**Four-wheel-drive robotic lawn mower for hire**

**Who and why**
- A rental firm hires mowers to owners of steep, rough gardens.
- Units are knocked about, hosed down and lifted into vans by one person.

**Work**
- Climb, cross and descend 50% slopes, at 25 m/min or more on the level.
- Keep all wheels on the ground when it is 35 mm high or low under one of them.
- Turn on the spot.
- Cut at least 220 mm wide, at any height from 35 to 65 mm.
- Run 4 h at an average of 65 W on 25.9 V.
- Stay inside a buried boundary wire.

**Size and surroundings**
- At most 700 x 510 x 340 mm and 18 kg.
- IPX5.

**Safety and abuse**
- EN 50636-2-107.
- Large STOP control on top, which survives 100 N.
- Blade at rest within 2 s of any stop or lift.
- No running away on a slope with the power off.
- Survives a 200 N push on the front.
- Any height control that is turned by hand survives 1.5 Nm at either end of its range.

**Must fit**
- The firm's charging stations: two sprung contacts facing the mower's front, 56 mm apart, 195 mm above the ground, 29.4 V and 7 A.

**Volume, cost and maker**
- 2,000 a year.
- At most €900 to make, tooling included.
- The maker is a plastics moulder with a small metal shop. It can't paint plastics. Two fitters assemble with hand tools and don't glue housings.
- Depot staff change blades and wheels without opening the housing.

**Design reasoning**

**What the slope asks for**

I plan on 16.2 kg, which weighs 159 N. On a 50% slope (26.6°) the weight pulls back with 71 N. Rolling in grass adds perhaps a tenth of the 142 N on the wheels, so I need 85 N of thrust. Grip matters as much: 85/142 is a friction coefficient of 0.6.

I put the centre of mass about 121 mm ahead of the rear axle and 140 mm up, with a wheelbase of 351 mm. On the climb the front axle then carries 142 × (121 − 70)/351 = 21 N, and going down 77 N. So the rear wheels must climb almost alone, while the front wheels hold the line across the slope and downhill.

For abuse, I take the most that gripping tyres can push, 0.8 × 159 = 127 N, and let all of it land on one front wheel.

**Two bodies, two sizes of wheel**

A rigid frame lifts a wheel when the ground rises 35 mm under another, and that wheel's drive is lost. Sprung suspension at four corners cures this with many joints to seal. I split the machine into a rear and a front body that twist about one lengthwise pivot. With ±8° of twist, one front wheel can stand 292 × sin 8° = 41 mm above the other.

Skid steering would save two motors but scrapes turf on every turn. I steer the front wheels. To spin about the rear axle's middle they must turn atan(351/146) = 67° in opposite directions, which a common rack can't do, so each has its own motor and ±75°.

Equal wheels fail on room. A steered wheel of 298 mm would sweep about 150 mm round its axis, and the fins on the blade's shield leave about 65. A front tyre of 108 mm sweeps about 61. The rear wheels stay at 298 mm for rough ground, and their caps set the width at 460 mm.

**Drives**

If the rear pair does all the work, each needs 85 × 0.149/2 = 6.3 Nm. A 42 mm planetary gearmotor, 150:1, gives 7 Nm rated and 12 peak at 34 rpm, or 32 m/min. Its own ball and needle bearings carry the wheel, 52 mm outside its mounting face.

The front hubs give 1.3 Nm at 95 rpm, which matches that ground speed and adds up to 48 N where the front wheels grip. They sit inside the rims, so only a cable has to pass the steering axis. A shaft drive would need bevel gears there.

Steering a standing wheel downhill takes roughly 0.8 × 39 N × 15 mm = 0.47 Nm. The 28 mm gearmotor, through 22 and 44 teeth, gives 1.5. At its peak of 2.5 Nm the tooth force is 114 N, or about 36 MPa at the root of the acetal wheel.

The 127 N blow, taken at the ground, puts 19.4 Nm on the spindle at its lower bearing. The two 6804 bearings, 24 mm apart, then carry up to 0.9 kN against about 2.3 kN static. If the blow comes sideways, the carrier's 5 x 56 mm leg sees 127 × 112/233 = 61 MPa at its top, and roughly 100 at the hub drive's upper screws, where the drive's seat leaves only 3 mm. A380 yields near 160, and 4,000 pieces a year pay for a die.

The pivot takes the reaction of both rear motors, 24 Nm at peak. A stainless tube of 30 mm with a 22 mm bore sees 13 MPa. Its bushes, about 41 mm apart, carry 585 N each, or 2.8 MPa. All leads between the bodies go through the bore.

**A blade that rises into a turret**

Small pivoting razor blades are gentle on power but need frequent changing, which is depot labour. I choose one four-armed spring steel star of 250 mm, driven directly at 3,000 rpm by a 130 W motor. Four screws release it from below.

Raising the whole deck on links would put several moving joints in the wet. Instead the motor stands in an aluminium cup that slides through a single O-ring. It moves 45 mm, from 30 to 75 mm of cutting height, and the turret gives it headroom. That sets the overall height at 309 mm.

A motor for this would be the machine's eighth. The cost target rules it out, so an M10 screw of 1.5 mm pitch, turned by a hexagon key from above, does it in 30 turns. Its lead angle of 3° locks itself. At 1.5 Nm against an end stop it can pull at most 1.5 kN. At the top the screw's head pinches the collar's lip on the nut. At the bottom the load ends on an M4 screw and a 1 mm washer.

A shield rises and falls with the blade and reaches 5 mm below it. Slots of 10 mm between the front wheels let standing grass in, and fins brace the teeth between them.

**Touching, lifting and stopping**

The bumper slides 20 mm on two rods. Its springs start at 22 N and reach 83 N, then two rubber buffers meet the deck. At 0.53 m/s the machine carries 2.3 J. The springs take 1.05 and the buffers the rest.

Each front spindle slides 6 mm in its steering sleeve. When someone lifts the mower the wheels drop and Hall switches stop the blade. This has a price: a front wheel with its drive and carrier weighs 12 N, so with only 21 N on the axle both can drop during a steep climb. That stops the blade too, since the controller can't tell it from a nose lifted just then; so, as drawn, the steepest grass can only be cut downhill. The buyer is yet to be asked about that; if it won't do, more weight must go onto the front axle. Lifting the tail drops no wheel, so the rear body needs a lift sensor of its own. How it can feel the tail rise, with the rear wheels fixed to their gearheads, is to be worked out.

STOP opens the supply of all seven motors and lays it on a braking resistor; the controller then shorts the blade motor's windings. The key switch does the same, and a timer on the main board feeds the controller for 3 s more: without it the blade would run on for about 4 s. On a slope the mower still creeps off, so all four wheel drives need friction brakes that close without power: nose down, the rear pair carries only 142 − 77 = 65 N against a pull of 71 N. Their room and cost are to be worked out.

**Shells without paint or glue**

Thermoformed shells have cheap tools, but their bosses and seal flanges would have to be glued in. At 2,000 a year I mould them in ASA, which stands sunlight and comes glossy from a polished cavity. Most walls are 3 mm, with 1° of draft or more. Covers and turret each squeeze a sponge strip from 2 to 1.35 mm, and their screws enter from below.

Rims, pivot block and steering bridges are PA6-GF30, the guides and large steering gears acetal, and the bumper and shield PP. The steering bearings' seats are bored after moulding. Plates are laser-cut, which needs no tools.

**Supply, assembly and service**

The 7S4P pack holds 25.9 × 13.8 = 357 Wh and lies low behind the rear axle. At 77 mm from front to back it fits between the key switch and the rear motors. The main board stands on a plate above it, and the two lift out together. Hub leads run down the hollow spindles.

The fitters build the rear body first, then the front body with deck, bumper, steering and cutter. They slide the front body onto the pivot, set its circlip, plug in the leads and close the covers. Rear wheels, held by one M6 screw each, and the blade come last, so the depot reaches them first.

**Check against the brief**

- 50% slope: torque met as drawn, 6.3 Nm needed against 7. With the brakes it is to be checked again, as the full 18 kg would need 6.3 × 18/16.2 = 7.0 Nm. Grip on wet grass, climbing, crossing and descending, is to be tested.
- Speed: met, 32 m/min.
- Uneven ground: met, 41 mm at the front axle and more at the rear.
- Turning on the spot: met, 67° within 75°.
- Cut: height met, 30 to 75 mm. The width isn't shown: the blade sweeps 250 mm, but the shield's slots let standing grass in over only 219. Whether grass bent under the shield's edge beside them is cut is to be tested; if not, the shield needs more slots.
- 4 h at 65 W: met as drawn, 357/65 = 5.5 h when new and 4.4 h at 80% of that capacity. A 7S3P pack would give 268/65 = 4.1 h when new, and miss it when cold or aged. What the brakes draw to stay open comes off this, and is to be worked out.
- Boundary wire: two coils in the nose, to be tested.
- Size and mass: met as drawn, 635 x 460 x 309 mm and 16.2 kg. That leaves 1.8 kg for the brakes and the rear lift sensor. For one person lifting it into a van, no grips are drawn yet; their place, clear of the blade, is to be worked out.
- IPX5: to be tested.
- EN 50636-2-107: missed while a lifted tail doesn't stop the blade; to be tested once the brakes and the rear lift sensor are in.
- STOP at 100 N: met for a push in the middle, about 10 MPa in the key's two feet. A push on the key's end is to be tested. The key doesn't latch; a separate key switch disables the mower. Whether 42 x 32 mm counts as large is a question for the buyer.
- Blade at rest in 2 s: about 1.5 s estimated after STOP, the key switch or a lift that drops a front wheel, to be tested. After the key switch, the timer's 3 s cover the braking. Missed when only the tail is lifted.
- No running away: missed without the brakes. The resistor should limit it to a creep of 0.1 m/s, to be tested. It isn't held still.
- 200 N on the front: to be tested, above all on one end. In the middle the springs take 83 N and the buffers the rest.
- 1.5 Nm on the height control: to be tested. The thin washer at the lower stop is the weakest piece: its bending at 1.5 kN is to be worked out first, and a thicker one drawn if it yields.
- Charging station: spacing and height met, studs 56 mm apart at 195 mm. The studs lie 73 mm behind the bumper's front, so the contacts' reach over it is to be tested. The full pack takes 7 × 4.2 = 29.4 V, and 7 A lies within the charge plug's 9 A; how warm the studs get is to be tested too.
- Cost: not costed, so the €900 stays open until parts, labour and tools are added up. Hand-set height, unpainted shells and catalogue gearmotors serve it; the brakes and the pack's 28 cells add to it.
- Depot service: met for blade and rear wheels, which come off from outside. The front wheels do too, but sit on press-fitted bearings, so pulling them off is to be tested.

The model that follows has neither the brakes nor the rear lift sensor, and stays unreleased until both are in.

design.py (build123d, millimetres) builds the pieces and their assembly, and ends with product, the parts list, where each made piece names the folder of its shop programs. Its other words: bodies: what moves as one, the first standing still; joins: how the copies of a body hold; joints: a tree, each at 0 in the pose drawn; stops: copies that meet at the end of a range; couples: gears, screws, belts and cables; followers: pushed along until they touch; rolls: how it runs on the floor; springs: their two ends; cables: drawn only; order: each copy with the way it comes from, and how far; show: about six seconds of the product at work; along: threaded on before the wire is fixed; slings: cloth or cord fast to two bodies; bends: pressed aside as the other moves; yearly: how many are made in a year; spec: the ratings, loads, sizes and flows of such a product; drives: what moves each axis; tools: tool points with their payload. Part 1 of 4:

FILE: design.py
"""Four-wheel-drive robotic lawn mower with an articulated chassis and two steered front wheels."""

import functools
import math

from build123d import *


# x is forward, y left, z up, from the ground under the rear axle. The shells share this frame; all else has its own.
SIDES = (-1, 1)  # right, left
WALL = 3
DRAFT = math.tan(math.radians(1))
PIN_DRAFT = 0.55 * DRAFT  # the least that cores and ribs get
SHUT_OFF = math.tan(math.radians(3))  # the lean of edges along which a mould's halves shut on each other
CORNER, ROOT, FINE_ROOT = WALL / 2, 0.8, 0.5  # the mouldings' inside radii: between walls, and at the roots of ribs and bosses
CUT = Mode.SUBTRACT
PILOT = {2.9: 2.4, 3.9: 3.25, 4.8: 4}  # mouths of the cored holes for thread-forming screws
CLEAR = {2.9: 3.3, 3: 3.4, 3.9: 4.4, 4: 4.5, 4.8: 5.4, 5: 5.5, 6: 6.6}

# Seams: a flange with a lip on each tub, a sponge strip on the flange, and the cover's rim on the strip
FLANGE_Z, SEAM_Z, LIP_Z = 206, 209, 214
STRIP, STRIP_SQUEEZED = 2, 1.35
RIM_Z = SEAM_Z + STRIP_SQUEEZED

# Rear wheels; their z points outward from the middle of the tread
REAR_R, REAR_TRACK = 149, 396
REAR_CARCASS_R, REAR_DRUM_R, REAR_TYRE_SIDE = 143, 127, 28.5
REAR_BLOCKS = 36
REAR_RIBS, FRONT_RIBS, DRUM_RIB = 9, 7, (4, 2)  # they key the tyres to the rims: width and height
REAR_STRETCH, FRONT_STRETCH = 1.2, 0.7  # the tyres' bores are so much under the drums' radii
TYRE_MOUTH = (3.5, 1.2)  # the bore's mouth clears the scar of the rim's gate, and leads the tyre on: its length and its room round the drum
WHEEL_SCREW_R, WHEEL_SCREWS, WHEEL_SCREW_ANGLE = 116, 8, 29
REAR_WEB, REAR_HUB_END, REAR_HEX = 3, -24, 17
CLAMP_FACE = -28.3
HUB_CAP_R, HUB_CAP_FACE, HUB_CAP_FLOOR, REAR_PLUG_Z = 130, 32, 12, 14.5
PLUG_R, PLUG_HOLE_R, PLUG_GRIP = 21, 18, 2.5

# Rear body
REAR_TUB_PLAN = [(62, 122, 14), (-126, 122, 32)]  # half plans: corners (x, y, radius) from the front round the left
REAR_COVER_PLAN = [(74, 142, 25), (-146, 142, 45)]
ARCH_PLAN = [(71, 50, 200), (66, 124, 22), (-130, 124, 36)]
CREST_PLAN = [(56, 46, 14), (-116, 46, 14)]
REAR_FLOOR_Z, SHOULDER_Z = 95, 230
ARCH_X, ARCH_R, ARCH_TOP, CREST_RISE = 5, 210, 284, 1.5
REAR_COVER_SCREWS = [(x, s * y) for x, y in ((46, 130), (-85, 130), (-134, 50)) for s in SIDES]
MOUNT_Y, MOUNT_PITCH, PLATE, PLATE_T = 146, 54, 72, 4  # seat of the motor plates
GEARBOX_D, GEARBOX_PILOT, GEARBOX_PCD, REAR_DRIVE_LENGTH = 42, 22, 32, 124  # 42 mm planetary gearmotor; its lead leaves the tail's centre
BATTERY_X, BATTERY_Z, BATTERY_SIZE = -64.5, 101, (77, 135, 70)  # 7S4P of 18650 cells
CARRIER_Z, CARRIER_T, PAD_T, STANDOFF_D = 174, 2, 4, 4.2
PAD_PLAN = [(u * (BATTERY_SIZE[0] / 2 - 5), v * (BATTERY_SIZE[1] / 2 - 7.5), 4) for u, v in ((1, 1), (-1, 1), (-1, -1), (1, -1))]
CARRIER_SCREWS = [(x, s * 85) for x in (-98, 36) for s in SIDES]
MAIN_BOARD_AT, MAIN_BOARD, BOARD_T, BOARD_EDGE = (-42, 0, 184), (130, 156), 1.6, 5
STOP_X, STOP_WELL_Z, STOP_TOP, STOP_TRAVEL, STOP_POST_X = 11, 272, 290, 3, 13
STOP_PLAN = [(21, 16, 8), (-21, 13, 8)]
STOP_SKIN, STOP_PLUNGER, STOP_SHIM, STOP_SKIRT = 2.5, 9, 0.5, 7
STOP_GLAND = (8.3, 1.8)  # the O-rings of the key's posts lie under shims
STOP_POST_D, STOP_LEAD_IN = 5.8, (1.2, 0.4)  # the posts' ends open the O-rings: length and depth of the lead-in, ISO 3601-2
GUTTER_W, GUTTER_FALL = 16, 7  # drains the key's well forward: width, and degrees
VENT_AT = (-8, -40)  # lets pressure and the buzzer's sound out
KEYPAD_X, KEYPAD_W, KEYPAD_TAIL_X, KEYPAD_SLOT = (-98, -32), 72, -44, (9, 26)  # the slot passes the tail's plug
SWITCH_Z, SWITCH_D, SWITCH_FLAT, SWITCH_DEPTH = 150, 16, 7.2, 17  # key switch for a panel hole of 16 with a flat

# Twist pivot
PIVOT_Z, TWIST = 178, 8
PIVOT_D, PIVOT_BORE, BUSH_D, BUSH_LENGTH, BUSH_FLANGE = 30, 22, 34, 7, 2  # flanged polymer bushes 30 x 34 x 9
TUBE_GLAND = 3.5  # room for the tube's O-ring behind the first bush
PIVOT_X, PIVOT_FLANGE_T, PIVOT_LENGTH, PIVOT_PITCH = 74, 5, 62, (68, 32)
BLOCK_X, BLOCK_LENGTH, BLOCK_D, BLOCK_FOOT = PIVOT_X + PIVOT_FLANGE_T + BUSH_FLANGE, 48, 40, 4
BLOCK_SEAL_X, BLOCK_ARM_X, BLOCK_ARM_Y, BLOCK_ARM_H, BLOCK_RIB = 15, (17, 73), (23, 41), 12, 2.6
BLOCK_SCREWS = [(x, s * 32) for x in (25, 65) for s in SIDES]
PIVOT_END_PLAY = 0.5  # between the second bush and the circlip's groove
PIVOT_CLIP_D, PIVOT_CLIP_Z = 28.6, PIVOT_FLANGE_T + BLOCK_LENGTH + 2 * BUSH_FLANGE + PIVOT_END_PLAY  # DIN 471 groove for a shaft of 30
HORN_Y, HORN_D, BUFFER_D, BUFFER_X = 62, 12, 18, 78
PIVOT_RIBS = [(PIVOT_PITCH[0] / 2, 23), (HORN_Y, 11)]  # in the rear tub, behind the pivot's screws and horns: y and depth
LUG_ANGLE = math.radians(TWIST) + 2 * math.asin((HORN_D + BUFFER_D) / 4 / HORN_Y)

# Front body
TUB_FRONT, TUB_REAR, SPINE_Y, WING_Y = 408, 93, 88, 176
TUB_PLAN = [(TUB_FRONT, 70, 250), (379, WING_Y, 30), (311, WING_Y, 18), (308, SPINE_Y, 30), (TUB_REAR, SPINE_Y, 16)]
NOSE_PLAN = [(425, 62, 7), (411.5, 68, 4)]
TIER_PLAN = [(389, 28, 80), (382, 64, 18), (107, 64, 12)]
TURRET_PLAN = [(256, 52, 45), (110, 52, 26)]
TRAY_Z, TUB_Z = 134, 137
FLOOR_Z = TUB_Z + WALL
LEDGE_Z, TIER_Z, TURRET_TOP, TURRET_WALL = 232, 256, 309, 2.6
TIER_KNEE_X, TIER_SLOPE = 274, 9
TOWER_Z, TURRET_TOWER_Z = 205, 292
FRONT_COVER_SCREWS = [(x, s * y) for x, y in ((116, 79.5), (313, 100), (394.5, 84)) for s in SIDES]  # the middle pair is reached between shield and wheels
# Webs across the front cover hold the turret's seat and the wings against their strips: x, the root's height, and half the lower edge (y, z)
COVER_WEBS = [(255, 253, [(63, 235)]), (371, 238, [(100, 207), (150, 216), (WING_Y, 216)])]
WING_WEB = (305, 248, [(35, 227), (60, 206), (87, 206), (93, 215), (115, 215)])  # it runs on into the wings' rear walls
TURRET_SCREWS = [(x, s * y) for x, y in ((128, 32), (175, 38)) for s in SIDES]
DECK_SCREWS = [(x, s * y) for x, y in ((140, 62), (236, 58), (324, 155), (384, 34)) for s in SIDES]
TUB_SPRUE = (285, 0)  # under the floor
BONDED_SEAL = 1  # thickness of the sealing washers
RAIN_X, RAIN_PLAN, RAIN_H, RAIN_WELL, ELECTRODE_X = 330, [(33, 22, 12), (-33, 24, 12)], 8, 5.5, 5  # one drop bridges the electrodes' washers
FRONT_BOARD_AT, FRONT_BOARD = (310, 0, 152), (88, 156)
COIL_AT, COIL_D, COIL_H = (380, 58), 12, 22
STUD_Y, STUD_Z, STUD_SEAT_X = 28, 195, 409  # charging studs
STUD_HEAD_D, STUD_HEAD, STUD_LENGTH, STUD_GLAND = 14, 4, 16, (11, 1.15)
STUD_THIN_NUT = 2.7  # the terminal lies between two nuts, so that no plastic bears the contact's pressure

# Deck
BLADE_X = 208
DECK_PLAN = [(322, WING_Y, 0), (157, WING_Y, 8), (152, 131, 6), (67, 81.5, 138)]
SKIRT_Z, DECK_Z, BAND_Z = 53, 141, 174
DOME_R, DOME_FOOT_Z, DOME_Z = 132, 156, 177
SLOT_W, SLOT_ANGLES, GROOVE_W, GROOVE_DEPTH = 6.5, range(55, 131, 5), 4.5, 0.8
VENT_D, VENT_PITCH, VENT_ROW = 5.5, 10.5, 8
ARCH_W, ARCH_PITCH, ARCH_MIDDLE, ARCH_Z = 26, 35, 216, 85
WHEEL_ARCH_X, WHEEL_ARCH_R, WHEEL_ARCH_STEP_Z = 289, 24, 78
FINS, FIN_LENGTH, FIN_Z = [(388, 19), (388, 56), (393, 93)], 9, 80

# Bumper
BUMPER_PLAN = [(486, 86, 430), (455, 170, 6), (426, 170, 6), (458, 82, 400)]
BUMPER_Z, BUMPER_TOP, BUMPER_TRAVEL, BUMPER_SEAM_Y = 139, 186, 20, 47
ROD_Z, ROD_Y, ROD_D, ROD_LENGTH, ROD_THREAD, ROD_SHIM, ROD_GLAND = 164, 17, 6, 60, 9.5, 1, (8.5, 1.8)
GUIDE_X, GUIDE_DEPTH, GUIDE_SCREW_Y, GUIDE_FRAME, GUIDE_TUBE_D = 409, 10, 33, (88, 38, 8), 13.6
BUMPER_SEAT_X, SPRING_SEAT_X, BUMPER_BACK_X = 448, 457, 458
MAGNET_D, MAGNET_H, BUMPER_SENSOR_X, BUMPER_SENSOR_Z = 14, 8, 386, 150.5
END_BUFFER_Y, END_BUFFER_Z, END_BUFFER_D, END_BUFFER_H, END_BUFFER_HOLE = 135, 156, 20, 25, 8  # push-in rubber buffers, which end the stroke on the deck's band
COLLAR = (62, 22, 7)  # what the bellows' cuffs grip: width, height, corner
STRAP_Z, STRAP_H, STRAP_CREASE, DECK_POST, BUMPER_POST = 150, 24, 10, (395, 157), (441, 157)
STRAP_POST_Z, STRAP_SCREW_Z = 127, 144.5
BELLOWS_SKIN, BELLOWS_PITCH, BELLOWS_DEPTH, BELLOWS_GRIP, BELLOWS_DRAIN = 1.8, 10, 4.4, 0.7, 3

# Cutter; its x points to the height screw
CUT_HEIGHT, CUT_RANGE = 60, (30, 75)
BLADE_D, BLADE_T, BLADE_TIP_W, BLADE_ROOT, BLADE_BEVEL, BLADE_EDGE = 250, 2, 24, 34, 25, 55
BLADE_PCD, BLADE_PILOT, SPACER_T = 36, 20, 4
HUB_D, HUB_H, HUB_WEB, HUB_SPIGOT, BLADE_SHAFT = 56, 17, 12, 5.5, 8
HUB_RECESS_D, KEY_W, KEY_TO = 50, 2.04, 5  # keyway DIN 6885 for a shaft of 8, 2 D10, so that the hub slides on
CUP_D, CUP_BORE, CUP_H, CUP_FLOOR, BLADE_MOTOR_PCD = 70, 64, 166, 6, 40
MOTOR_FLANGE_D, MOTOR_FLANGE_T, MOTOR_PILOT, SHROUD_D, SHROUD_H = 100, 4, 25.2, (60, 65), 6
CUP_GLAND, MOTOR_RING, MOTOR_GLAND = (75, 3.8), 48, (2.7, 1.5)  # recess of the cup's O-ring; bore and groove of the motor's
HUB_Z = CUT_HEIGHT + BLADE_T + SPACER_T
CUP_Z = HUB_Z + HUB_H + 1
CUTTER_TURN, LEAD_R, LEAD_D, LEAD_PITCH = 165, 52, 10, 1.5
COLLAR_H, COLLAR_WALL, COLLAR_LIP, COLLAR_SEAT_R, COLLAR_SCREW_Z = 18, 3, 2, 39.5, 8
COLLAR_Z = CUP_Z + CUP_H - COLLAR_H
NUT_H, NUT_D, NUT_FLANGE_D, NUT_FLANGE = COLLAR_H - COLLAR_LIP, 14, 18, 3
CUTTER_GUIDE_TOP, CUTTER_EAR_Z, CUTTER_EAR_R, THIRDS = 197, 152, 50, (60, 180, 300)
JOURNAL_D, THRUST_WASHER, LEAD_RELIEF, LEAD_HEAD_D = 7, 2, (7.8, 3), 14
LEAD_GROOVE, LEAD_GROOVE_Z, LEAD_HEX, LEAD_SOCKET = (11, 2.7), 295, 6, 6  # for an O-ring 10.5 x 2, and a hexagon key ISO 2936
LEAD_END_PLAY = 0.5  # under the guide; the cutter's weight keeps the screw on its thrust washer
LEAD_BOTTOM, LEAD_TOP = CUTTER_GUIDE_TOP - WALL - LEAD_END_PLAY, CUP_Z + CUP_H + CUT_RANGE[1] - CUT_HEIGHT
SHIELD_R, SHIELD_WALL, SHIELD_LAP, SHIELD_SCREW_R, SHIELD_RIBS = 134.5, 2.6, 5, 44, 12  # its skirt ends SHIELD_LAP under the blade
COMB_SLOT, COMB_H, COMB_PITCH, COMB_SLOTS = 10, 18, 7.5, 15  # the slots between the front wheels let standing grass in, and keep a finger out
TOOTH_FIN, TOOTH_FIN_TOP, TOOTH_FIN_END, TOOTH_FIN_BEND = 12, 14, 75, 14  # a fin braces each tooth and runs out on the shield's top: depth, height, inner radius and corner
SHORT_FIN, SHORT_FIN_ANGLE = 5, 40  # beyond this angle the fins leave room for the steered wheels
GAUGE_R, GAUGE_D, GAUGE_Z, GAUGE_LENGTH, GAUGE_PITCH, GAUGE_TICK = 110, 8, 90, 121, 5, (1, 0.4)

# Front wheels and steering; a module's origin is the wheel's centre, and its y points outward
WHEELBASE, FRONT_TRACK, FRONT_R, STEER = 351, 292, 54, 75
FRONT_CARCASS_R, FRONT_DRUM_R, FRONT_TYRE_SIDE, FRONT_BLOCKS = 50, 42, 32, 14
FRONT_WEB_Z, FRONT_HUB_Z, FRONT_HEX, FRONT_SCREW_R, FRONT_PLUG_Z = 21, (17, 33), 12, 30, 40.3
WHEEL_BEARING_D, SEAT_GRIP = 78, 0.08  # seats in plastic are so much under the bearing
HEAD_R, HEAD_Z, HEAD_TOP, HEAD_T, LEG_Y, LEG_T = 33, 58, 75, 4, -49, 5
LEG_W, LEG_END_Z, LEG_END_R = 56, -26, 24  # the leg tapers from the head to a round end
LEG_OUTLINE = [(s * (LEG_W / 2 - (HEAD_Z - LEG_END_Z) * SHUT_OFF), LEG_END_Z, LEG_END_R) for s in SIDES] + [(-s * LEG_W / 2, HEAD_Z) for s in SIDES]
BAND_R, HEAD_BAND = HEAD_R + 0.7, 5  # the band round the head's lower edge
DRIVE_SEAT_Y, DRIVE_PILOT, DRIVE_PCD = -46, 44, 32
DUCT_W, DUCT_WALL, DUCT_Y, DUCT_Z, DUCT_END_Z = 6, 1.5, -41.5, 65.5, 34  # the way of the hub drive's lead
DUCT_SCREWS, DUCT_LEAN = [(s * 7, -26) for s in SIDES], (HEAD_TOP - DUCT_END_Z) * DRAFT
SPINDLE_PILOT, SPINDLE_FLANGE_D, SPINDLE_FLANGE, SPINDLE_PCD, SPINDLE_BORE = 16, 40, 4, 30, 10
SPINDLE_Z = FRONT_R + HEAD_TOP
# The spindle slides in the steering gear's sleeve, so that the wheel drops when the mower is lifted
WHEEL_DROP, SPINDLE_D, SPINDLE_FLAT, SPINDLE_FLAT_Z, SEAL_LAND_D = 6, 15, 6.5, 162, 22
SLEEVE_BORE, SLEEVE_FLAT = SPINDLE_D + 0.15, SPINDLE_FLAT + 0.1  # before the bearings and the angle magnet close them
BEARING_BORE, BEARING_D, BEARING_W = 20, 32, 7  # bearings 6804
LOWER_BEARING_Z, UPPER_BEARING_Z, SLEEVE_TOP, STEER_MAGNET = 149, 173, 185, (28, 4)
STEER_CLIP_D, STEER_CLIP_Z = 14.3, SLEEVE_TOP + WHEEL_DROP + STEER_MAGNET[1]  # DIN 471 groove for a shaft of 15
SPINDLE_TOP = STEER_CLIP_Z + 3
GEAR_Z, GEAR_FACE, MODULE, GEAR_TEETH, PINION_TEETH, BACKLASH = 159, 8, 1, 44, 22, 0.2
GEAR_CENTRES = MODULE * (GEAR_TEETH + PINION_TEETH) / 2
BRIDGE_Z = UPPER_BEARING_Z - WALL
BRIDGE_SCREWS = [(s * x, y) for x, y in ((27, -9), (18, -50)) for s in SIDES]
STEER_SEAT_D = BEARING_D - SEAT_GRIP
PINION_BORE, PINION_FLAT, PINION_HUB_D, PINION_HUB = 6, 2.5, 18, 7
STEER_MOTOR_PCD, STEER_MOTOR_H = 20, 48
SENSOR_X, ANGLE_SENSOR_Z, LIFT_SENSOR_Z = 23.5, UPPER_BEARING_Z + BEARING_W, SLEEVE_TOP + WHEEL_DROP - 0.5

# Plugs in their sockets: width, depth, mated height
PLUGS = {"Battery plug": (10, 10, 23), "Charge plug": (6, 10, 23), "Blade plug": (18, 10, 23), "Trunk plug": (13, 7.5, 17), "Motor plug": (16, 7.5, 17),
         "Hub plug": (9, 9, 24), "Keypad plug": (22.5, 6, 10), "Signal plug": (12.5, 6, 10), "Switch plug": (10, 6, 10), "Pair plug": (7.5, 6, 10)}
MAIN_SOCKETS = {"battery": ("Battery plug", -24, 62), "charge": ("Charge plug", -8, 62), "blade": ("Blade plug", 28, 12), "trunk": ("Trunk plug", 28, -12),
                "right wheel": ("Motor plug", 48, -44), "left wheel": ("Motor plug", 48, 44), "stop": ("Signal plug", 20, -68), "keypad": ("Keypad plug", -36, -68),
                "main switch": ("Pair plug", -44, 66)}
FRONT_SOCKETS = {"trunk": ("Trunk plug", -32, -48), "right hub": ("Hub plug", -6, -68), "left hub": ("Hub plug", -6, 68),
                 "right steering": ("Motor plug", 20, -68), "left steering": ("Motor plug", 20, 68), "right angle": ("Signal plug", 34, -52), "left angle": ("Signal plug", 34, 52),
                 "right coil": ("Pair plug", 36, -32), "left coil": ("Pair plug", 36, 32), "right bumper": ("Switch plug", 34, -4), "left bumper": ("Switch plug", 34, 4),
                 "right lift": ("Switch plug", 16, -21), "left lift": ("Switch plug", 16, 21), "rain": ("Pair plug", -34, 48)}


# ---------------------------------------------------------------- sketches and features that many pieces use

def outline(corners, plane=Plane.XY):
    """A closed wire through corners (u, v) or (u, v, radius)."""
    points, bends = [Vector(c[0], c[1]) for c in corners], []
    for k, (point, corner) in enumerate(zip(points, corners)):
        back, on = (points[k - 1] - point).normalized(), (points[(k + 1) % len(points)] - point).normalized()
        radius, half = corner[2] if len(corner) > 2 else 0, math.radians(back.get_angle(on)) / 2
        reach = radius / math.tan(half)
        bends.append([point + back * reach, point + (back + on).normalized() * (radius / math.sin(half) - radius), point + on * reach] if radius else [point])
    bends, edges = [[plane.from_local_coords(p) for p in bend] for bend in bends], []
    for bend, following in zip(bends, bends[1:] + bends[:1]):
        edges += [Edge.make_three_point_arc(*bend)] if len(bend) > 1 else []
        edges.append(Edge.make_line(bend[-1], following[0]))
    return Wire(edges)


def inset(corners, by):
    """The corners of an anticlockwise outline, moved inward."""
    points, moved = [Vector(c[0], c[1]) for c in corners], []
    for k, (point, corner) in enumerate(zip(points, corners)):
        a, b = (Vector(0, 0, 1).cross(way).normalized() for way in (point - points[k - 1], points[(k + 1) % len(points)] - point))
        new = point + (a + b) * (by / (1 + a.dot(b)))
        moved.append((new.X, new.Y, corner[2] - math.copysign(1, a.cross(b).Z) * by if len(corner) > 2 and corner[2] else 0))
    return moved


def whole(half):
    """A plan from its left half."""
    return half + [(x, -y, r) for x, y, r in reversed(half)]


def oblong(length, width, radius=0, x=0, y=0):
    return whole([(length / 2, width / 2, radius), (-length / 2, width / 2, radius)]) if not (x or y) else [(u + x, v + y, r) for u, v, r in oblong(length, width, radius)]


def walls(corners, *levels, plane=Plane.XY):
    """A drafted extrusion of a plan through levels (height, inset)."""
    steps = []
    for (z0, by0), (z1, by1) in zip(levels, levels[1:]):
        step = prism(inset(corners, by0), z0, z1, plane)
        sides = [face for face in step.faces() if abs(face.normal_at().dot(plane.z_dir)) < 0.5]
        steps.append(step if by0 == by1 else step.draft(sides, plane.offset(z0), math.degrees(math.atan((by1 - by0) / (z1 - z0)))))
    return steps[0].fuse(*steps[1:]) if len(steps) > 1 else steps[0]


def pocket(corners, floor, mouth, radius):
    """Drafted walls between two levels (height, inset), rounded into the floor."""
    body = walls(corners, floor, mouth)
    return body.fillet(radius, body.edges().group_by(Axis.Z)[0])


def prism(corners, start, end, plane=Plane.XY):
    return Solid.extrude(Face(outline(corners, plane.offset(start))), plane.z_dir * (end - start))


def across(side_view, half_width=200):
    """A side view (x, z), extruded across the machine."""
    return prism(side_view, -half_width, half_width, Plane.XZ)


def turned(profile):
    """A profile (r, z), revolved about z."""
    return Solid.revolve(Face(outline(profile, Plane.XZ)), 360, Axis.Z)


def pin(start, end, d, end_d=None):
    """A boss, peg or core pin between two points, drafted from d to end_d."""
    way = Vector(end) - Vector(start)
    plane = Plane(origin=start, z_dir=way)
    return Solid.make_cone(d / 2, end_d / 2, way.length, plane) if end_d else Solid.make_cylinder(d / 2, way.length, plane)


def post(z0, z1, d, end_d=None):
    return pin((0, 0, z0), (0, 0, z1), d, end_d)


def rib(a, b, root_z, tip_z, root=1.8):
    """A drafted rib between two points of the plan."""
    way = Vector(b) - Vector(a)
    plane = Plane(origin=(Vector(a) + Vector(b)) / 2, x_dir=way, z_dir=(0, 0, 1))
    return walls(oblong(way.length, root), (root_z, 0), (tip_z, PIN_DRAFT * abs(tip_z - root_z)), plane=plane)


def inside_corners(part, room=False):
    """The edges at which a piece's faces meet in a sharp hollow; with room, the body given is the room in the piece."""
    met, hollow = {}, 1 if room else -1
    for face in part.faces():
        for edge in face.edges():
            met.setdefault(edge, []).append(face.normal_at(edge @ 0.5))
    return ShapeList(edge for edge, normals in met.items() if len(normals) == 2 and hollow * normals[0].cross(normals[1]).dot(edge % 0.5) > 0.5)


def screw_bosses(spots, root_z, face_z, screw, d=8, floor=1, blend=0):
    """Drafted bosses with their cored holes, added to the piece in hand; they start 1 inside the wall."""
    way, taper = math.copysign(1, face_z - root_z), 2 * PIN_DRAFT * abs(face_z - root_z)
    with Locations(*spots):
        add(post(root_z - way, face_z, d + taper, d))
        if blend:
            fillet(edges(Select.NEW), blend)
        add(post(root_z + way * floor, face_z, PILOT[screw] - taper, PILOT[screw]), mode=CUT)


def bores(spots, z0, z1, d):
    with Locations(*spots):
        add(post(z0, z1, d), mode=CUT)


def circle_of(radius, count, start=0):
    return [(radius * math.cos(a), radius * math.sin(a)) for a in (math.radians(start + 360 * k / count) for k in range(count))]


def corners_of(length, width):
    return [(u * length / 2, v * width / 2) for u in SIDES for v in SIDES]


def board_holes(size, at=(0, 0)):
    return [(at[0] + x, at[1] + y) for x, y in corners_of(size[0] - 2 * BOARD_EDGE, size[1] - 2 * BOARD_EDGE)]


def hexagon(flats, z0, z1, draft=0):
    """With draft, it widens from z0 to z1."""
    return walls(circle_of(flats / math.sqrt(3), 6), (z0, 0), (z1, -draft * abs(z1 - z0)))


def flatted(d, flat_at, z0, z1, draft=0):
    """A shaft, or its bore, with a flat toward +x; with draft, it widens from z0 to z1."""
    wider = draft * abs(z1 - z0)
    return post(z0, z1, d, d + 2 * wider if draft else None).cut(walls(oblong(d, d, x=flat_at + d / 2), (z0, 0), (z1, wider)))


def crowned(corners, z0, lean, roof, edge, wall=0):
    """A drafted block under a roof, with its top edge rounded; with wall, the room inside it."""
    top, slope = roof.bounding_box().max.Z + 2, math.tan(math.radians(lean))
    with BuildPart() as block:
        add(walls(corners, (z0 - bool(wall), wall - bool(wall) * slope), (top, wall + (top - z0) * slope)))
        add(roof, mode=Mode.INTERSECT)
        rim = [e for face in block.faces() if face.normal_at().Z > 0.5 for e in face.edges()]
        fillet([e for e in rim if rim.count(e) == 1], max(edge - wall, 0.8))
    return block.part


def level_roof(z):
    return prism(oblong(1200, 600), z - 200, z)


def seam_flange(tub, plan):
    """A tub's flange, blended into its wall, with the lip that locates the strip and the cover."""
    add(walls(plan, (FLANGE_Z, 0.1), (SEAM_Z, 0)))
    fillet(inside_corners(tub.part), CORNER)
    add(walls(plan, (SEAM_Z, 3.4), (LIP_Z, 3.5)))
    add(walls(plan, (SEAM_Z, 5.4), (LIP_Z, 5.3)), mode=CUT)


def tub_body(plan, bottom, wall=0, top=FLANGE_Z):
    """A tub's outer body; with wall, the room inside it."""
    with BuildPart() as body:
        add(walls(plan, (bottom + wall, wall + (FLANGE_Z - bottom - wall) * DRAFT), (top, wall + (FLANGE_Z - top) * DRAFT)))
        fillet(body.edges().group_by(Axis.Z)[0], 1 if wall else 3.5)
    return body.part


def facing(point, way=(0, 0, 1)):
    """The place of a copy whose z axis points that way."""
    return Location(Plane(origin=point, x_dir=(0, 1, 0) if abs(Vector(way).X) > 0.9 else (1, 0, 0), z_dir=way))


def heads_up(spots, z):
    return [Location((x, y, z)) for x, y in spots]


def heads_down(spots, z):
    return [Location((x, y, z), (180, 0, 0)) for x, y in spots]


def front_wall_x(z):
    """Where a screw head or a nut bears on the inside of the front tub's drafted front wall."""
    return TUB_FRONT - WALL - (FLANGE_Z - z) * DRAFT - 0.04


# Where the units sit
REAR_HUBS = [facing((0, s * REAR_TRACK / 2, REAR_R), (0, s, 0)) for s in SIDES]
REAR_MOUNTS = [facing((0, s * MOUNT_Y, REAR_R), (0, s, 0)) for s in SIDES]
PIVOT = facing((PIVOT_X, 0, PIVOT_Z), (1, 0, 0))
BLOCK = Location((BLOCK_X, 0, PIVOT_Z))
CUTTER = Location((BLADE_X, 0, 0), (0, 0, CUTTER_TURN))
LEAD = CUTTER * Location((LEAD_R, 0, 0))
STEER_AXES = [Location((WHEELBASE, s * FRONT_TRACK / 2, 0), (0, 0, 90 - 90 * s)) for s in SIDES]
PINION_AXES = [axis * Location((0, -GEAR_CENTRES, 0)) for axis in STEER_AXES]
MODULES = [axis * Location((0, 0, FRONT_R)) for axis in STEER_AXES]
FRONT_HUBS = [module * facing((0, 0, 0), (0, 1, 0)) for module in MODULES]
STOP = Location((STOP_X, 0, STOP_WELL_Z))
GUTTER = STOP * Location((STOP_PLAN[0][0] - 1, 0, 0), (0, GUTTER_FALL, 0))
MAIN_SWITCH = facing((REAR_TUB_PLAN[1][0] + (FLANGE_Z - SWITCH_Z) * DRAFT, 0, SWITCH_Z), (-1, 0, -DRAFT))
RAIN = Location((RAIN_X, 0, TIER_Z - (RAIN_X - TIER_KNEE_X) * math.tan(math.radians(TIER_SLOPE))), (0, TIER_SLOPE, 0))
BUMPER_GUIDE = facing((GUIDE_X, 0, ROD_Z), (1, 0, 0))
BUMPER_SWEEP = (BUMPER_PLAN[3][0] - BUMPER_PLAN[2][0]) / (BUMPER_PLAN[2][1] - BUMPER_PLAN[3][1])  # of its back, toward the ends
END_BUFFER_X = BUMPER_PLAN[3][0] - (END_BUFFER_Y - BUMPER_PLAN[3][1]) * BUMPER_SWEEP
END_BUFFERS = [Location(Plane(origin=(END_BUFFER_X, s * END_BUFFER_Y, END_BUFFER_Z), x_dir=(0, 0, 1), z_dir=(-1, -s * BUMPER_SWEEP, 0))) for s in SIDES]
STUDS = [facing((STUD_SEAT_X, s * STUD_Y, STUD_Z), (1, 0, 0)) for s in SIDES]


def spot(place, x=0, y=0, z=0):
    """A point of a unit, in the machine's frame."""
    return tuple((place * Location((x, y, z))).position)


def plan_spots(places, spots):
    return [spot(place, x, y)[:2] for place in places for x, y in spots]


CUTTER_EARS = circle_of(CUTTER_EAR_R, 3, THIRDS[0])
COLLAR_SCREWS = [Rotation(0, 0, a) * facing((COLLAR_SEAT_R, 0, COLLAR_SCREW_Z), (1, 0, 0)) for a in THIRDS]
SHIELD_SCREWS = circle_of(SHIELD_SCREW_R, 4)
GAUGE = circle_of(GAUGE_R, 1, 90 - CUTTER_TURN)  # on the left
BUMPER_SENSORS = [(BUMPER_SENSOR_X, s * ROD_Y) for s in SIDES]
STOP_POSTS = [(s * STOP_POST_X, 0) for s in SIDES]
GUIDE_SEAL_PLAN = inset(oblong(*GUIDE_FRAME), 0.8)
ELECTRODES = [(s * ELECTRODE_X, 0) for s in SIDES]
RODS = [(s * ROD_Y, 0) for s in SIDES]
COILS = [(COIL_AT[0], s * COIL_AT[1]) for s in SIDES]
CAP_SCREWS = circle_of(WHEEL_SCREW_R, WHEEL_SCREWS, WHEEL_SCREW_ANGLE)
CLAMP_SCREWS = circle_of(WHEEL_SCREW_R, WHEEL_SCREWS, WHEEL_SCREW_ANGLE + 180 / WHEEL_SCREWS)
FRONT_CAP_SCREWS = circle_of(FRONT_SCREW_R, 3, 90)
FRONT_COVER_PLAN = whole(NOSE_PLAN + inset(whole(TUB_PLAN), -WALL)[1:len(TUB_PLAN)])
TRAY_PLAN = whole(TUB_PLAN[:-1] + [(40, SPINE_Y, 0)])


# ---------------------------------------------------------------- wheels

def tread_block(radius, top, length, width, z, lean=1):
    """A block on the tread at +x, with leaning flanks."""
    return walls(oblong(length, width, y=z), (radius - 1.5, -lean), (top, 0), plane=Plane.YZ)


def shoulder_block(radius, top, side, length, notch):
    """A block that wraps round the tyre's outer shoulder."""
    with BuildPart() as block:
        add(across([(radius - 6.5, side - 10), (top - 0.5, side - 9), (top - 1, side - 1.5), (top - 4.5, side + 2), (radius - 6, side + 1.8), (radius - 6.5, side - 2)], length / 2))
        if notch:
            add(across([(top - 4, side - 3), (top + 2, side - 4), (top + 2, side + 4), (top - 6.5, side + 4)], notch / 2), mode=CUT)
    return block.part


def drum_ribs(radius, count, z0, z1):
    """The ribs along a rim's drum, or their grooves in the tyre."""
    width, height = DRUM_RIB
    return [rib((radius - height, 0), (radius + height, 0), z0, z1, width).rotate(Axis.Z, 360 * (k + 0.5) / count) for k in range(count)]


def tyre_mouth(drum_r, bore, side):
    """The corners (r, z) of a tyre's inner mouth, from the bore outward."""
    length, room = TYRE_MOUTH
    return [(bore, length + 2 - side), (drum_r + room - 0.1, length - side), (drum_r + room, -side)]


def make_rear_tyre():
    side, lip, bore = REAR_TYRE_SIDE, REAR_DRUM_R - 5.5, REAR_DRUM_R - REAR_STRETCH
    shoulder = shoulder_block(REAR_CARCASS_R, REAR_R, side, 12, 5)
    pocket = lambda z: walls(oblong(4.5, 2.4, y=z), (REAR_R - 2.4, 0.2), (REAR_R, 0), plane=Plane.YZ)
    cupped = [tread_block(REAR_CARCASS_R, REAR_R - 0.4, 10, 6, s * 12.5).cut(pocket(s * 12.5)) for s in SIDES]
    with BuildPart() as tyre:
        add(turned([*tyre_mouth(REAR_DRUM_R, bore + 0.15, side), (REAR_CARCASS_R, -side, 8), (REAR_CARCASS_R, side, 8), (lip, side), (lip, side - 4), (bore - 0.3, side - 4)]))
        add(drum_ribs(REAR_DRUM_R, REAR_RIBS, -side, side - 4), mode=CUT)
        with PolarLocations(0, REAR_BLOCKS):
            add([shoulder, shoulder.rotate(Axis.X, 180), tread_block(REAR_CARCASS_R, REAR_R, 15, 7, 0)])
        with PolarLocations(0, REAR_BLOCKS, 180 / REAR_BLOCKS):
            add(cupped)
            add(walls(oblong(6.4, 17.5, 2.5, x=133.6), (-side - 1, 0), (side - 6, 0.6)), mode=CUT)  # cushion cells
    return tyre.part


def make_rear_rim():
    r, inner, outer = REAR_DRUM_R, CLAMP_FACE + 0.3, REAR_TYRE_SIDE - 4
    with BuildPart() as rim:
        add(turned([(0, REAR_HUB_END), (12.5, REAR_HUB_END), (12.8, 0, 1), (r - 3.1, 0, 1), (r - 2.6, inner), (r + 0.2, inner), (r - 0.3, outer),
                    (r - 2.9, outer), (r - 3.2, REAR_WEB, 1), (0, REAR_WEB)]))
        with PolarLocations(0, 2 * WHEEL_SCREWS, WHEEL_SCREW_ANGLE + 90 / WHEEL_SCREWS):
            add(rib((11.5, 0), (r - 2, 0), 0.5, -14, 2.2))
        add(drum_ribs(r, REAR_RIBS, inner, outer))
        screw_bosses(CLAMP_SCREWS, 0, CLAMP_FACE, 3.9)
        bores(CAP_SCREWS, -1, REAR_WEB, CLEAR[3.9])
        add(hexagon(REAR_HEX + 0.02, 0, REAR_HUB_END, PIN_DRAFT), mode=CUT)  # the gearhead's hexagon, 17 across flats
        add(post(-1, REAR_WEB, CLEAR[6]), mode=CUT)
    return rim.part


def make_clamp_ring():
    with BuildPart() as ring:
        add(turned([(110, -WALL), (136, -WALL, 1), (136.1, 0), (123.1, 0), (122.9, 4), (121.1, 4), (120.9, 0), (110.1, 0)]))
        bores(CLAMP_SCREWS, -WALL, 0, CLEAR[3.9])
    return ring.part


def make_hub_cap():
    face, floor, skin = HUB_CAP_FACE, HUB_CAP_FLOOR, 2.8
    with BuildPart() as cap:
        add(turned([(HUB_CAP_R, face - 3.8), (HUB_CAP_R - 0.1, face, 1.5), (107, face, 7), (89, floor, 12), (40, floor, 50), (24, REAR_PLUG_Z), (PLUG_HOLE_R, REAR_PLUG_Z),
                    (PLUG_HOLE_R, REAR_PLUG_Z - PLUG_GRIP), (24, REAR_PLUG_Z - PLUG_GRIP), (40, floor - skin, 50), (90.2, floor - skin, 12 + skin), (108.2, face - skin, 7 - skin),
                    (125, face - skin), (125.2, face - 3.8)]))
        screw_bosses(CAP_SCREWS, face - skin, REAR_WEB, 3.9, 7.5)
        with Locations(*CAP_SCREWS):
            add(post(face - 1, face, 5.5, 7.5), mode=CUT)  # dimples
    return cap.part


def make_centre_plug():
    skirt, grip = PLUG_HOLE_R - 0.2, PLUG_GRIP + 0.05
    with BuildPart() as plug:
        add(turned([(0, 3.5), (10, 3.5, 60), (PLUG_R - 0.1, 2.2, 0.8), (PLUG_R, 0), (skirt, 0), (skirt, -grip), (skirt + 0.55, -grip - 0.3), (skirt - 0.2, -5.5),
                    (skirt - 1.3, -5.5), (skirt - 1.5, 0.7), (10, 1.4, 30), (0, 1.4)]))
    return plug.part


def make_front_tyre():
    side, bore = FRONT_TYRE_SIDE, FRONT_DRUM_R - FRONT_STRETCH
    shoulder = shoulder_block(FRONT_CARCASS_R + 2, FRONT_R, side - 1, 10, 0)
    with BuildPart() as tyre:
        add(turned([*tyre_mouth(FRONT_DRUM_R, bore + 0.25, side), (FRONT_CARCASS_R, -side, 6), (FRONT_CARCASS_R, side + 0.5, 6), (38, side + 0.5), (38, side - 2), (bore - 0.3, side - 2)]))
        add(drum_ribs(FRONT_DRUM_R, FRONT_RIBS, -side, side - 2), mode=CUT)
        with PolarLocations(0, FRONT_BLOCKS, 90):
            add([shoulder, shoulder.rotate(Axis.X, 180), tread_block(FRONT_CARCASS_R, FRONT_R, 8, 8, 0, 2.4)])
        with PolarLocations(0, FRONT_BLOCKS, 90 + 180 / FRONT_BLOCKS):
            add([tread_block(FRONT_CARCASS_R, FRONT_R - 0.3, 8, 7, s * 13, 2.3) for s in SIDES])
    return tyre.part


def make_front_rim():
    side, web, (hub0, hub1), seat = FRONT_TYRE_SIDE, FRONT_WEB_Z, FRONT_HUB_Z, (WHEEL_BEARING_D - SEAT_GRIP) / 2
    with BuildPart() as rim:
        add(turned([(0, hub0), (9.6, hub0), (9.7, web), (37.7, web, 1), (38.1, 10 - side), (seat, 10 - side), (seat, 0.5 - side), (39.3, -side), (FRONT_DRUM_R + 0.3, -side),
                    (FRONT_DRUM_R - 0.3, side - 2), (38.4, side - 2), (38.2, web + WALL, 1), (9.7, web + WALL), (9.5, hub1), (0, hub1)]))  # seat of a 6812 bearing
        add(drum_ribs(FRONT_DRUM_R, FRONT_RIBS, -side, side - 2))
        bores(FRONT_CAP_SCREWS, web, web + WALL, CLEAR[2.9])
        add(hexagon(FRONT_HEX + 0.02, hub1 - WALL, hub0, PIN_DRAFT), mode=CUT)
        add(post(hub0, hub1, CLEAR[5]), mode=CUT)
    return rim.part


def make_front_cap():
    seat, rim = FRONT_PLUG_Z, FRONT_TYRE_SIDE + 0.3
    with BuildPart() as cap:
        add(turned([(41, rim), (40.9, 34.6, 0.5), (39.3, 34.6), (39.2, 36.5, 0.8), (32, 40.3, 28), (PLUG_R + 0.6, seat + 2), (PLUG_R + 0.5, seat), (PLUG_HOLE_R, seat),
                    (PLUG_HOLE_R, seat - PLUG_GRIP), (23.6, seat - PLUG_GRIP), (23.8, 39.2), (31.2, 37.9, 20), (37, 34.8), (37.1, rim)]))
        screw_bosses(FRONT_CAP_SCREWS, 38, FRONT_WEB_Z + WALL, 2.9, 6)
    return cap.part


# ---------------------------------------------------------------- rear body

def make_rear_tub():
    plan, floor = whole(REAR_TUB_PLAN), REAR_FLOOR_Z + WALL
    side, front, rear = REAR_TUB_PLAN[0][1] - 2.5, REAR_TUB_PLAN[0][0] - 2, REAR_TUB_PLAN[1][0]
    half_way = tub_body(plan, REAR_FLOOR_Z, WALL / 2)
    with BuildPart() as tub:
        add(tub_body(plan, REAR_FLOOR_Z))
        seam_flange(tub, whole(REAR_COVER_PLAN))
        with Locations(*[(0, y) for y in range(-75, 76, 30)]):
            add(rib((rear - 3, 0), (rear + 2.5, 0), FLANGE_Z + 1, floor + 15, 3.4))
        with Locations(*REAR_MOUNTS):  # a collar round each gearhead, and four bosses for its plate
            add(post(side - MOUNT_Y, 0, 50.6, 50))
            fillet(tub.edges(Select.NEW), ROOT)
            screw_bosses(corners_of(MOUNT_PITCH, MOUNT_PITCH), side - MOUNT_Y + 1, 0, 4.8, 9.6, 2, ROOT)
            with PolarLocations(0, 4, 45):
                add(rib((23, 0), (35, 0), side - MOUNT_Y, -2, 2.2))
            add([post(side - MOUNT_Y - 4, 0, GEARBOX_D + 0.4, GEARBOX_D + 1), post(-2.4, 0, GEARBOX_D + 3.4)], mode=CUT)  # its O-ring seals on the gearhead
        with Locations(PIVOT):  # seat of the pivot's flange, and the horns of the twist stops
            add(post(front - PIVOT_X, 0, 42.4, 42))
            fillet(tub.edges(Select.NEW), CORNER)
            screw_bosses(corners_of(*PIVOT_PITCH), front - PIVOT_X + 1, 0, 4.8, 9.6, 0.5, ROOT)
            add([post(front - PIVOT_X - 4, 0, 33.6, 34), post(-1.5, 0, 39)], mode=CUT)
            with Locations(*[(s * HORN_Y, 0) for s in SIDES]):
                add(post(front - PIVOT_X, 17, HORN_D + 0.5, HORN_D - 0.1))
                fillet(tub.edges(Select.NEW), CORNER)
                add(post(front - PIVOT_X + 2, 17, 5.6, 6.2), mode=CUT)
        add(tub_body(plan, REAR_FLOOR_Z, WALL, SEAM_Z), mode=CUT)
        add([rib((front - depth, s * y), (front + 1, s * y), floor - 1, PIVOT_Z + 22, 3.6) & half_way for y, depth in PIVOT_RIBS for s in SIDES])
        fillet(tub.edges(Select.NEW), ROOT)
        with Locations(*CARRIER_SCREWS):  # hollow towers under the board carrier
            add(post(floor - 1, CARRIER_Z - 14, 17, 14))
            fillet(tub.edges(Select.NEW), ROOT)
            add(post(REAR_FLOOR_Z, CARRIER_Z - 17, 12, 9), mode=CUT)
        screw_bosses(CARRIER_SCREWS, CARRIER_Z - 14, CARRIER_Z, 3.9, floor=0)
        cradle = oblong(BATTERY_SIZE[0], BATTERY_SIZE[1], 1, x=BATTERY_X)
        add(walls(cradle, (floor - 1, -2.4), (floor + 16, -2.2)).cut(walls(cradle, (floor - 1, -0.3), (floor + 16, -0.5))))
        with Locations(*[(BATTERY_X, y) for y in (-45, 0, 45)]):
            add(rib((-BATTERY_SIZE[0] / 2 - 1, 0), (BATTERY_SIZE[0] / 2 + 1, 0), floor - 1, BATTERY_Z, 2))
        bores(REAR_COVER_SCREWS, FLANGE_Z, SEAM_Z, CLEAR[3.9])
        bores([VENT_AT], REAR_FLOOR_Z, floor, 8)
        add(flatted(SWITCH_D + 0.2, SWITCH_FLAT + 0.1, -WALL - 0.5, 0.5, DRAFT).moved(MAIN_SWITCH), mode=CUT)
    return tub.part


def arch_roof(rise):
    z = ARCH_TOP - ARCH_R
    return Solid.make_cylinder(ARCH_R + rise, 400, Plane(origin=(ARCH_X, -200, z), x_dir=(0, 0, -1), z_dir=(0, 1, 0)))


@functools.cache
def rear_cover_body(wall=0):
    """The rear cover's outer body; with wall, the room inside it."""
    with BuildPart() as body:
        add(crowned(whole(REAR_COVER_PLAN), RIM_Z, 2, level_roof(SHOULDER_Z - wall), 3.5 if not wall else 4, wall))
        add(crowned(whole(ARCH_PLAN), RIM_Z + 2, 2, arch_roof(-wall), 9, wall))
        fillet(inside_corners(body.part), CORNER + wall / 2)
        add(walls(whole(CREST_PLAN), (SHOULDER_Z, wall), (ARCH_TOP + 5, wall + 3)) & arch_roof(CREST_RISE - wall))
        if wall:
            add(walls(whole(STOP_PLAN), (-WALL, -3), (20, -3.4)).moved(STOP), mode=CUT)
            fillet(body.edges(Select.NEW), CORNER)
            add(walls(oblong(50, GUTTER_W + 2 * WALL, x=25), (-WALL, 0), (25, -0.5)).moved(GUTTER), mode=CUT)
    return body.part


def make_rear_cover():
    with BuildPart() as cover:
        add(rear_cover_body())
        add(rear_cover_body(WALL), mode=CUT)
        screw_bosses(REAR_COVER_SCREWS, SHOULDER_Z - WALL, SEAM_Z, 3.9, 7.5)
        with Locations(STOP):  # the STOP key's well
            add([pocket(whole(STOP_PLAN), (0, -0.5), (20, -0.9), ROOT), post(-WALL, 0, 12.2)], mode=CUT)
            bores(STOP_POSTS, -WALL, 0, 6.4)
            bores(STOP_POSTS, -STOP_GLAND[1], 0, STOP_GLAND[0])
        add(pocket(oblong(54, GUTTER_W, x=22), (0, 0), (25, -0.5), ROOT).moved(GUTTER), mode=CUT)
        add(walls(oblong(*KEYPAD_SLOT, 1, x=KEYPAD_TAIL_X), (ARCH_TOP - 20, 0.2), (ARCH_TOP + 2, -0.2)), mode=CUT)
    return cover.part


def make_stop_key():
    top, r, (length, depth) = STOP_TOP - STOP_WELL_Z, STOP_POST_D / 2, STOP_LEAD_IN
    with BuildPart() as key:
        add(crowned(whole(STOP_PLAN), STOP_SKIRT, 1, level_roof(top), 3.5))
        add(crowned(whole(STOP_PLAN), STOP_SKIRT, 1, level_roof(top - STOP_SKIN), 2.8, 2), mode=CUT)
        add([rib((0, s * 10), (0, s * 13.5), top - 2, STOP_TRAVEL, 1.8) for s in SIDES])  # only these feet come down to the well's floor
        screw_bosses(STOP_POSTS, top - STOP_SKIN, -WALL, 2.9, STOP_POST_D)
        with Locations(*STOP_POSTS):  # the lead-in, with both its edges rounded
            add(turned([(r - depth - 1, -WALL), (r - depth, -WALL, 0.2), (r, length - WALL, 1), (r, 0), (r + 1, 0), (r + 1, -WALL - 1), (r - depth - 1, -WALL - 1)]), mode=CUT)
        add(post(top - 2, STOP_PLUNGER, 6.4, 6))  # bears on the switch's plunger
        add(post(top - STOP_SKIN, STOP_PLUNGER, 2.95, 3.1), mode=CUT)
    return key.part


def make_motor_plate():
    with BuildPart() as plate:
        with BuildSketch():
            RectangleRounded(PLATE, PLATE, 6)
            Circle(GEARBOX_PILOT / 2 + 0.15, mode=CUT)
            with PolarLocations(GEARBOX_PCD / 2, 4):
                Circle(CLEAR[4] / 2, mode=CUT)
            with GridLocations(MOUNT_PITCH, MOUNT_PITCH, 2, 2):
                Circle(CLEAR[5] / 2, mode=CUT)
        extrude(amount=PLATE_T)
    return plate.part


def make_board_carrier():  # holds the battery down and carries the main board
    with BuildPart() as carrier:
        extrude(Face(outline(whole([(24, 60, 6), (44, 66, 6), (44, 93, 6), (-110, 93, 6)]))), CARRIER_T, dir=(0, 0, 1))
        bores(CARRIER_SCREWS, 0, CARRIER_T, CLEAR[4])
        bores(board_holes(MAIN_BOARD, MAIN_BOARD_AT), 0, CARRIER_T, STANDOFF_D)
    return carrier.part


def make_battery_pad():
    with BuildPart() as pad:
        add(prism(PAD_PLAN, 0, PAD_T))
    return pad.part

def circuit_board(size):
    with BuildPart() as board:
        with BuildSketch():
            Rectangle(*size)
            with Locations(*board_holes(size)):
                Circle(1.6, mode=CUT)
        extrude(amount=BOARD_T)
    return board.part


def make_main_board():
    return circuit_board(MAIN_BOARD)


def make_front_board():
    return circuit_board(FRONT_BOARD)


# ---------------------------------------------------------------- twist pivot

def make_pivot_flange():
    with BuildPart() as flange:
        with BuildSketch():
            RectangleRounded(PIVOT_PITCH[0] + 18, PIVOT_PITCH[1] + 20, 6)
            Circle(PIVOT_D / 2 + 0.1, mode=CUT)
            with GridLocations(*PIVOT_PITCH, 2, 2):
                Circle(CLEAR[5] / 2, mode=CUT)
        extrude(amount=PIVOT_FLANGE_T)
    return flange.part


def make_pivot_tube():
    r, bore, end, clip = PIVOT_D / 2 - 0.03, PIVOT_BORE / 2, PIVOT_LENGTH, PIVOT_CLIP_Z
    with BuildPart() as tube:
        add(turned([(bore + 0.5, 0), (r - 0.5, 0), (r, 0.5), (r, clip), (PIVOT_CLIP_D / 2, clip), (PIVOT_CLIP_D / 2, clip + 1.6), (r, clip + 1.6), (r, end - 1), (r - 1, end),
                    (bore + 0.5, end), (bore, end - 0.5), (bore, 0.5)]))
    return tube.part


def make_pivot_block():
    r, end, gland, seat = BUSH_D / 2, BLOCK_LENGTH, BUSH_LENGTH + TUBE_GLAND, BLOCK_LENGTH - BUSH_LENGTH - 0.5
    (x0, x1), (y0, y1), foot = BLOCK_ARM_X, BLOCK_ARM_Y, BLOCK_FOOT / 2
    with BuildPart() as block:
        add(turned([(0, 0), (BLOCK_D / 2 - 0.15, 0), (BLOCK_D / 2, BLOCK_SEAL_X), (BLOCK_D / 2, end), (0, end)]).rotate(Axis.Y, 90))  # the O-ring's seat has no parting line
        add(walls(oblong(end - x0 - 5, 2 * y0 + 2, x=(x0 + end + 3) / 2), (-foot, 0.1), (0, 0), (foot, 0.1)))
        for x in (x0 + 7, end - 4):
            add(rib((x, -y0 - 1), (x, y0 + 1), foot - 1, BLOCK_ARM_H, BLOCK_RIB))
        for s in SIDES:  # two channel arms spread the screws
            arm = oblong(x1 - x0, y1 - y0, 5, x=(x0 + x1) / 2, y=s * (y0 + y1) / 2)
            add(walls(arm, (-foot, 0.1), (0, 0), (BLOCK_ARM_H, 0.2)))
            add(walls(arm, (foot, BLOCK_RIB + 0.1), (BLOCK_ARM_H, BLOCK_RIB - 0.1)), mode=CUT)
        bores(BLOCK_SCREWS, -BLOCK_FOOT, BLOCK_FOOT, CLEAR[4.8])
        add(turned([(0, 0), (r + 0.5, 0), (r, 0.5), (r, gland), (r - 1.6, gland), (r - 1.6, gland + 2), (r - 0.9, gland + 2), (r - 0.6, seat), (r, seat), (r, end - 0.5),
                    (r + 0.5, end), (0, end)]).rotate(Axis.Y, 90), mode=CUT)
    return block.part


# ---------------------------------------------------------------- front body

def steering_ribs():
    """The web through a bearing's boss, which is the steering's hard stop, and the braces of the bridge's bosses."""
    braces = [rib(near, end, FLOOR_Z - 1, BRIDGE_Z - 1, 2.2) for near, far, s in zip(BRIDGE_SCREWS, BRIDGE_SCREWS[2:], SIDES) for end in (far, (s * 45, near[1]))]
    return [rib((-45, -1), (45, -1), FLOOR_Z - 1, LOWER_BEARING_Z + BEARING_W + 2, 3.4), *braces]


def make_front_tub(stock=0):
    """With stock, as moulded, before the bearing seats are bored."""
    plan, rear, seat = whole(TUB_PLAN), TUB_REAR + 2, STEER_SEAT_D / 2 - stock
    mouth, shoulder = BEARING_D / 2 + 0.5, LOWER_BEARING_Z + BEARING_W
    half_way = tub_body(plan, TUB_Z, WALL / 2)
    with BuildPart() as tub:
        add(tub_body(plan, TUB_Z))
        seam_flange(tub, FRONT_COVER_PLAN)
        with Locations(PIVOT):  # collar of the pivot's O-ring, and the lugs of the twist stops
            add(post(rear - PIVOT_X, 8.5, 52, 51.6))
            fillet(tub.edges(Select.NEW), FINE_ROOT)
            add([post(rear - PIVOT_X - 1.5, 8.5, 46.3, 46.6), post(10, 26, BLOCK_D + 0.3)], mode=CUT)
            with Locations(*[(s * HORN_Y * math.cos(LUG_ANGLE), -HORN_Y * math.sin(LUG_ANGLE)) for s in SIDES]):
                add(post(rear - PIVOT_X, 5, HORN_D + 0.2, HORN_D - 0.1))
                fillet(tub.edges(Select.NEW), CORNER)
                add(post(rear - PIVOT_X - 1.5, 5, 5.8, 6.2), mode=CUT)
        with Locations(BUMPER_GUIDE):  # seat of the bumper's guide
            add(prism(inset(GUIDE_SEAL_PLAN, -1.8), -3, 0).cut(prism(GUIDE_SEAL_PLAN, -STRIP_SQUEEZED, 0), prism(inset(GUIDE_SEAL_PLAN, 3.2), -3, 0)))
            bores(RODS, -6, 0, GUIDE_TUBE_D + 0.4)
            bores([(s * GUIDE_SCREW_Y, 0) for s in SIDES], -6, 0, CLEAR[2.9])
        with Locations(*STUDS):
            add(post(-3, 0, 16.2, 16))
            add([post(-6, 0, CLEAR[5]), post(-STUD_GLAND[1], 0, STUD_GLAND[0])], mode=CUT)
        add(tub_body(plan, TUB_Z, WALL, SEAM_Z), mode=CUT)
        with Locations(*FRONT_COVER_SCREWS):  # hollow towers for the cover's screws
            add(post(FLOOR_Z - 1, TOWER_Z, 15, 13))
            add([post(TUB_Z, TOWER_Z - WALL, 10, 8.6), post(TOWER_Z - WALL, TOWER_Z, CLEAR[3.9])], mode=CUT)
        web, *braces = steering_ribs()
        with Locations(*plan_spots(STEER_AXES, [(0, 0)])):
            add(post(FLOOR_Z - 1, shoulder + 2, BEARING_D + 5.6, BEARING_D + 5.2))
        fillet(tub.edges(Select.NEW), CORNER)
        add([web.moved(axis) & half_way for axis in STEER_AXES])
        fillet([e for e in tub.edges(Select.NEW) if e.center().Z < shoulder], ROOT)
        add([brace.moved(axis) & half_way for axis in STEER_AXES for brace in braces])
        with Locations(*plan_spots(STEER_AXES, [(0, 0)])):  # seats of the lip seals and lower bearings
            add(turned([(0, TUB_Z), (mouth, TUB_Z), (seat + 0.6 * stock, TUB_Z + mouth - seat), (seat, shoulder), (14.2, shoulder), (14.2, shoulder + 2), (0, shoulder + 2)]), mode=CUT)
        screw_bosses(plan_spots(STEER_AXES, BRIDGE_SCREWS), FLOOR_Z, BRIDGE_Z, 3.9, 7.5, 0)
        feet = plan_spots([BLOCK], BLOCK_SCREWS)
        for (x, y), (u, v) in zip(feet[2:], DECK_SCREWS):  # the pivot block's bosses are braced to the rear wall, each other and the deck's bosses
            add(rib((x, y), (TUB_REAR + 2.5, y), FLOOR_Z - 1, PIVOT_Z - 6, 2.4))
            fillet(tub.edges(Select.NEW), ROOT)
            add(rib((x, y), (u, v), FLOOR_Z - 1, FLOOR_Z + 10, 2.2))
        add([rib(*pair, FLOOR_Z - 1, PIVOT_Z - BLOCK_D / 2 - 3, 2.2) for pair in (feet[:2], feet[2:])])
        screw_bosses(plan_spots([BLOCK], BLOCK_SCREWS), FLOOR_Z, PIVOT_Z - BLOCK_FOOT / 2, 4.8, 9.6, 0)
        screw_bosses(plan_spots([CUTTER], CUTTER_EARS), FLOOR_Z, CUTTER_EAR_Z, 3.9, floor=0, blend=ROOT)
        screw_bosses(board_holes(FRONT_BOARD, FRONT_BOARD_AT), FLOOR_Z, FRONT_BOARD_AT[2], 2.9, 6, 0)
        screw_bosses(BUMPER_SENSORS, FLOOR_Z, BUMPER_SENSOR_Z, 2.9, 6, 0)
        with Locations(*DECK_SCREWS):
            add(post(FLOOR_Z - 1, FLOOR_Z + 11, 8.3, 8))
            add(post(TUB_Z, FLOOR_Z + 8.5, PILOT[3.9]), mode=CUT)
        with Locations(*COILS):
            add(post(FLOOR_Z - 1, FLOOR_Z + 9, COIL_D + 4.2, COIL_D + 4))
            add(post(FLOOR_Z, FLOOR_Z + 9, COIL_D + 0.1, COIL_D + 0.3), mode=CUT)
        with Locations((BLADE_X, 0)):  # collar of the cup's O-ring
            add(post(FLOOR_Z - 1, FLOOR_Z + CUP_GLAND[1], CUP_GLAND[0] + 5.2, CUP_GLAND[0] + 5))
            fillet(tub.edges(Select.NEW), ROOT)
            add([post(FLOOR_Z, FLOOR_Z + CUP_GLAND[1], CUP_GLAND[0]), post(TUB_Z, FLOOR_Z, CUP_D + 0.5)], mode=CUT)
    return tub.part


@functools.cache
def front_cover_body(wall=0):
    """The front cover's outer body, ledge and upper tier; with wall, the room inside it."""
    ledge = [(440, 180), (440, LEDGE_Z - 11), (290, LEDGE_Z, 500), (80, LEDGE_Z), (80, 180)]
    tier = [(400, 180), (400, TIER_Z - (400 - TIER_KNEE_X) * math.tan(math.radians(TIER_SLOPE))), (TIER_KNEE_X, TIER_Z, 220), (100, TIER_Z), (100, 180)]
    with BuildPart() as body:
        add(crowned(FRONT_COVER_PLAN, RIM_Z, 2, across(inset(ledge, wall)), 4, wall))
        add(crowned(whole(TIER_PLAN), RIM_Z + 2, 2, across(inset(tier, wall)), 3, wall))
        fillet(inside_corners(body.part), CORNER + wall)
    return body.part


def cover_web(x, root_z, edge):
    """A drafted web across the front cover."""
    half, ends = [*edge, (edge[-1][0], TIER_Z)], [(x, s * WING_Y) for s in SIDES]
    blank = rib(*ends, root_z, FLANGE_Z - 6).fuse(rib(*ends, root_z, TIER_Z))
    return prism(half + [(-y, z) for y, z in reversed(half)], x - WALL, x + WALL, Plane.YZ) & blank & front_cover_body(WALL / 2).fuse(level_roof(RIM_Z))
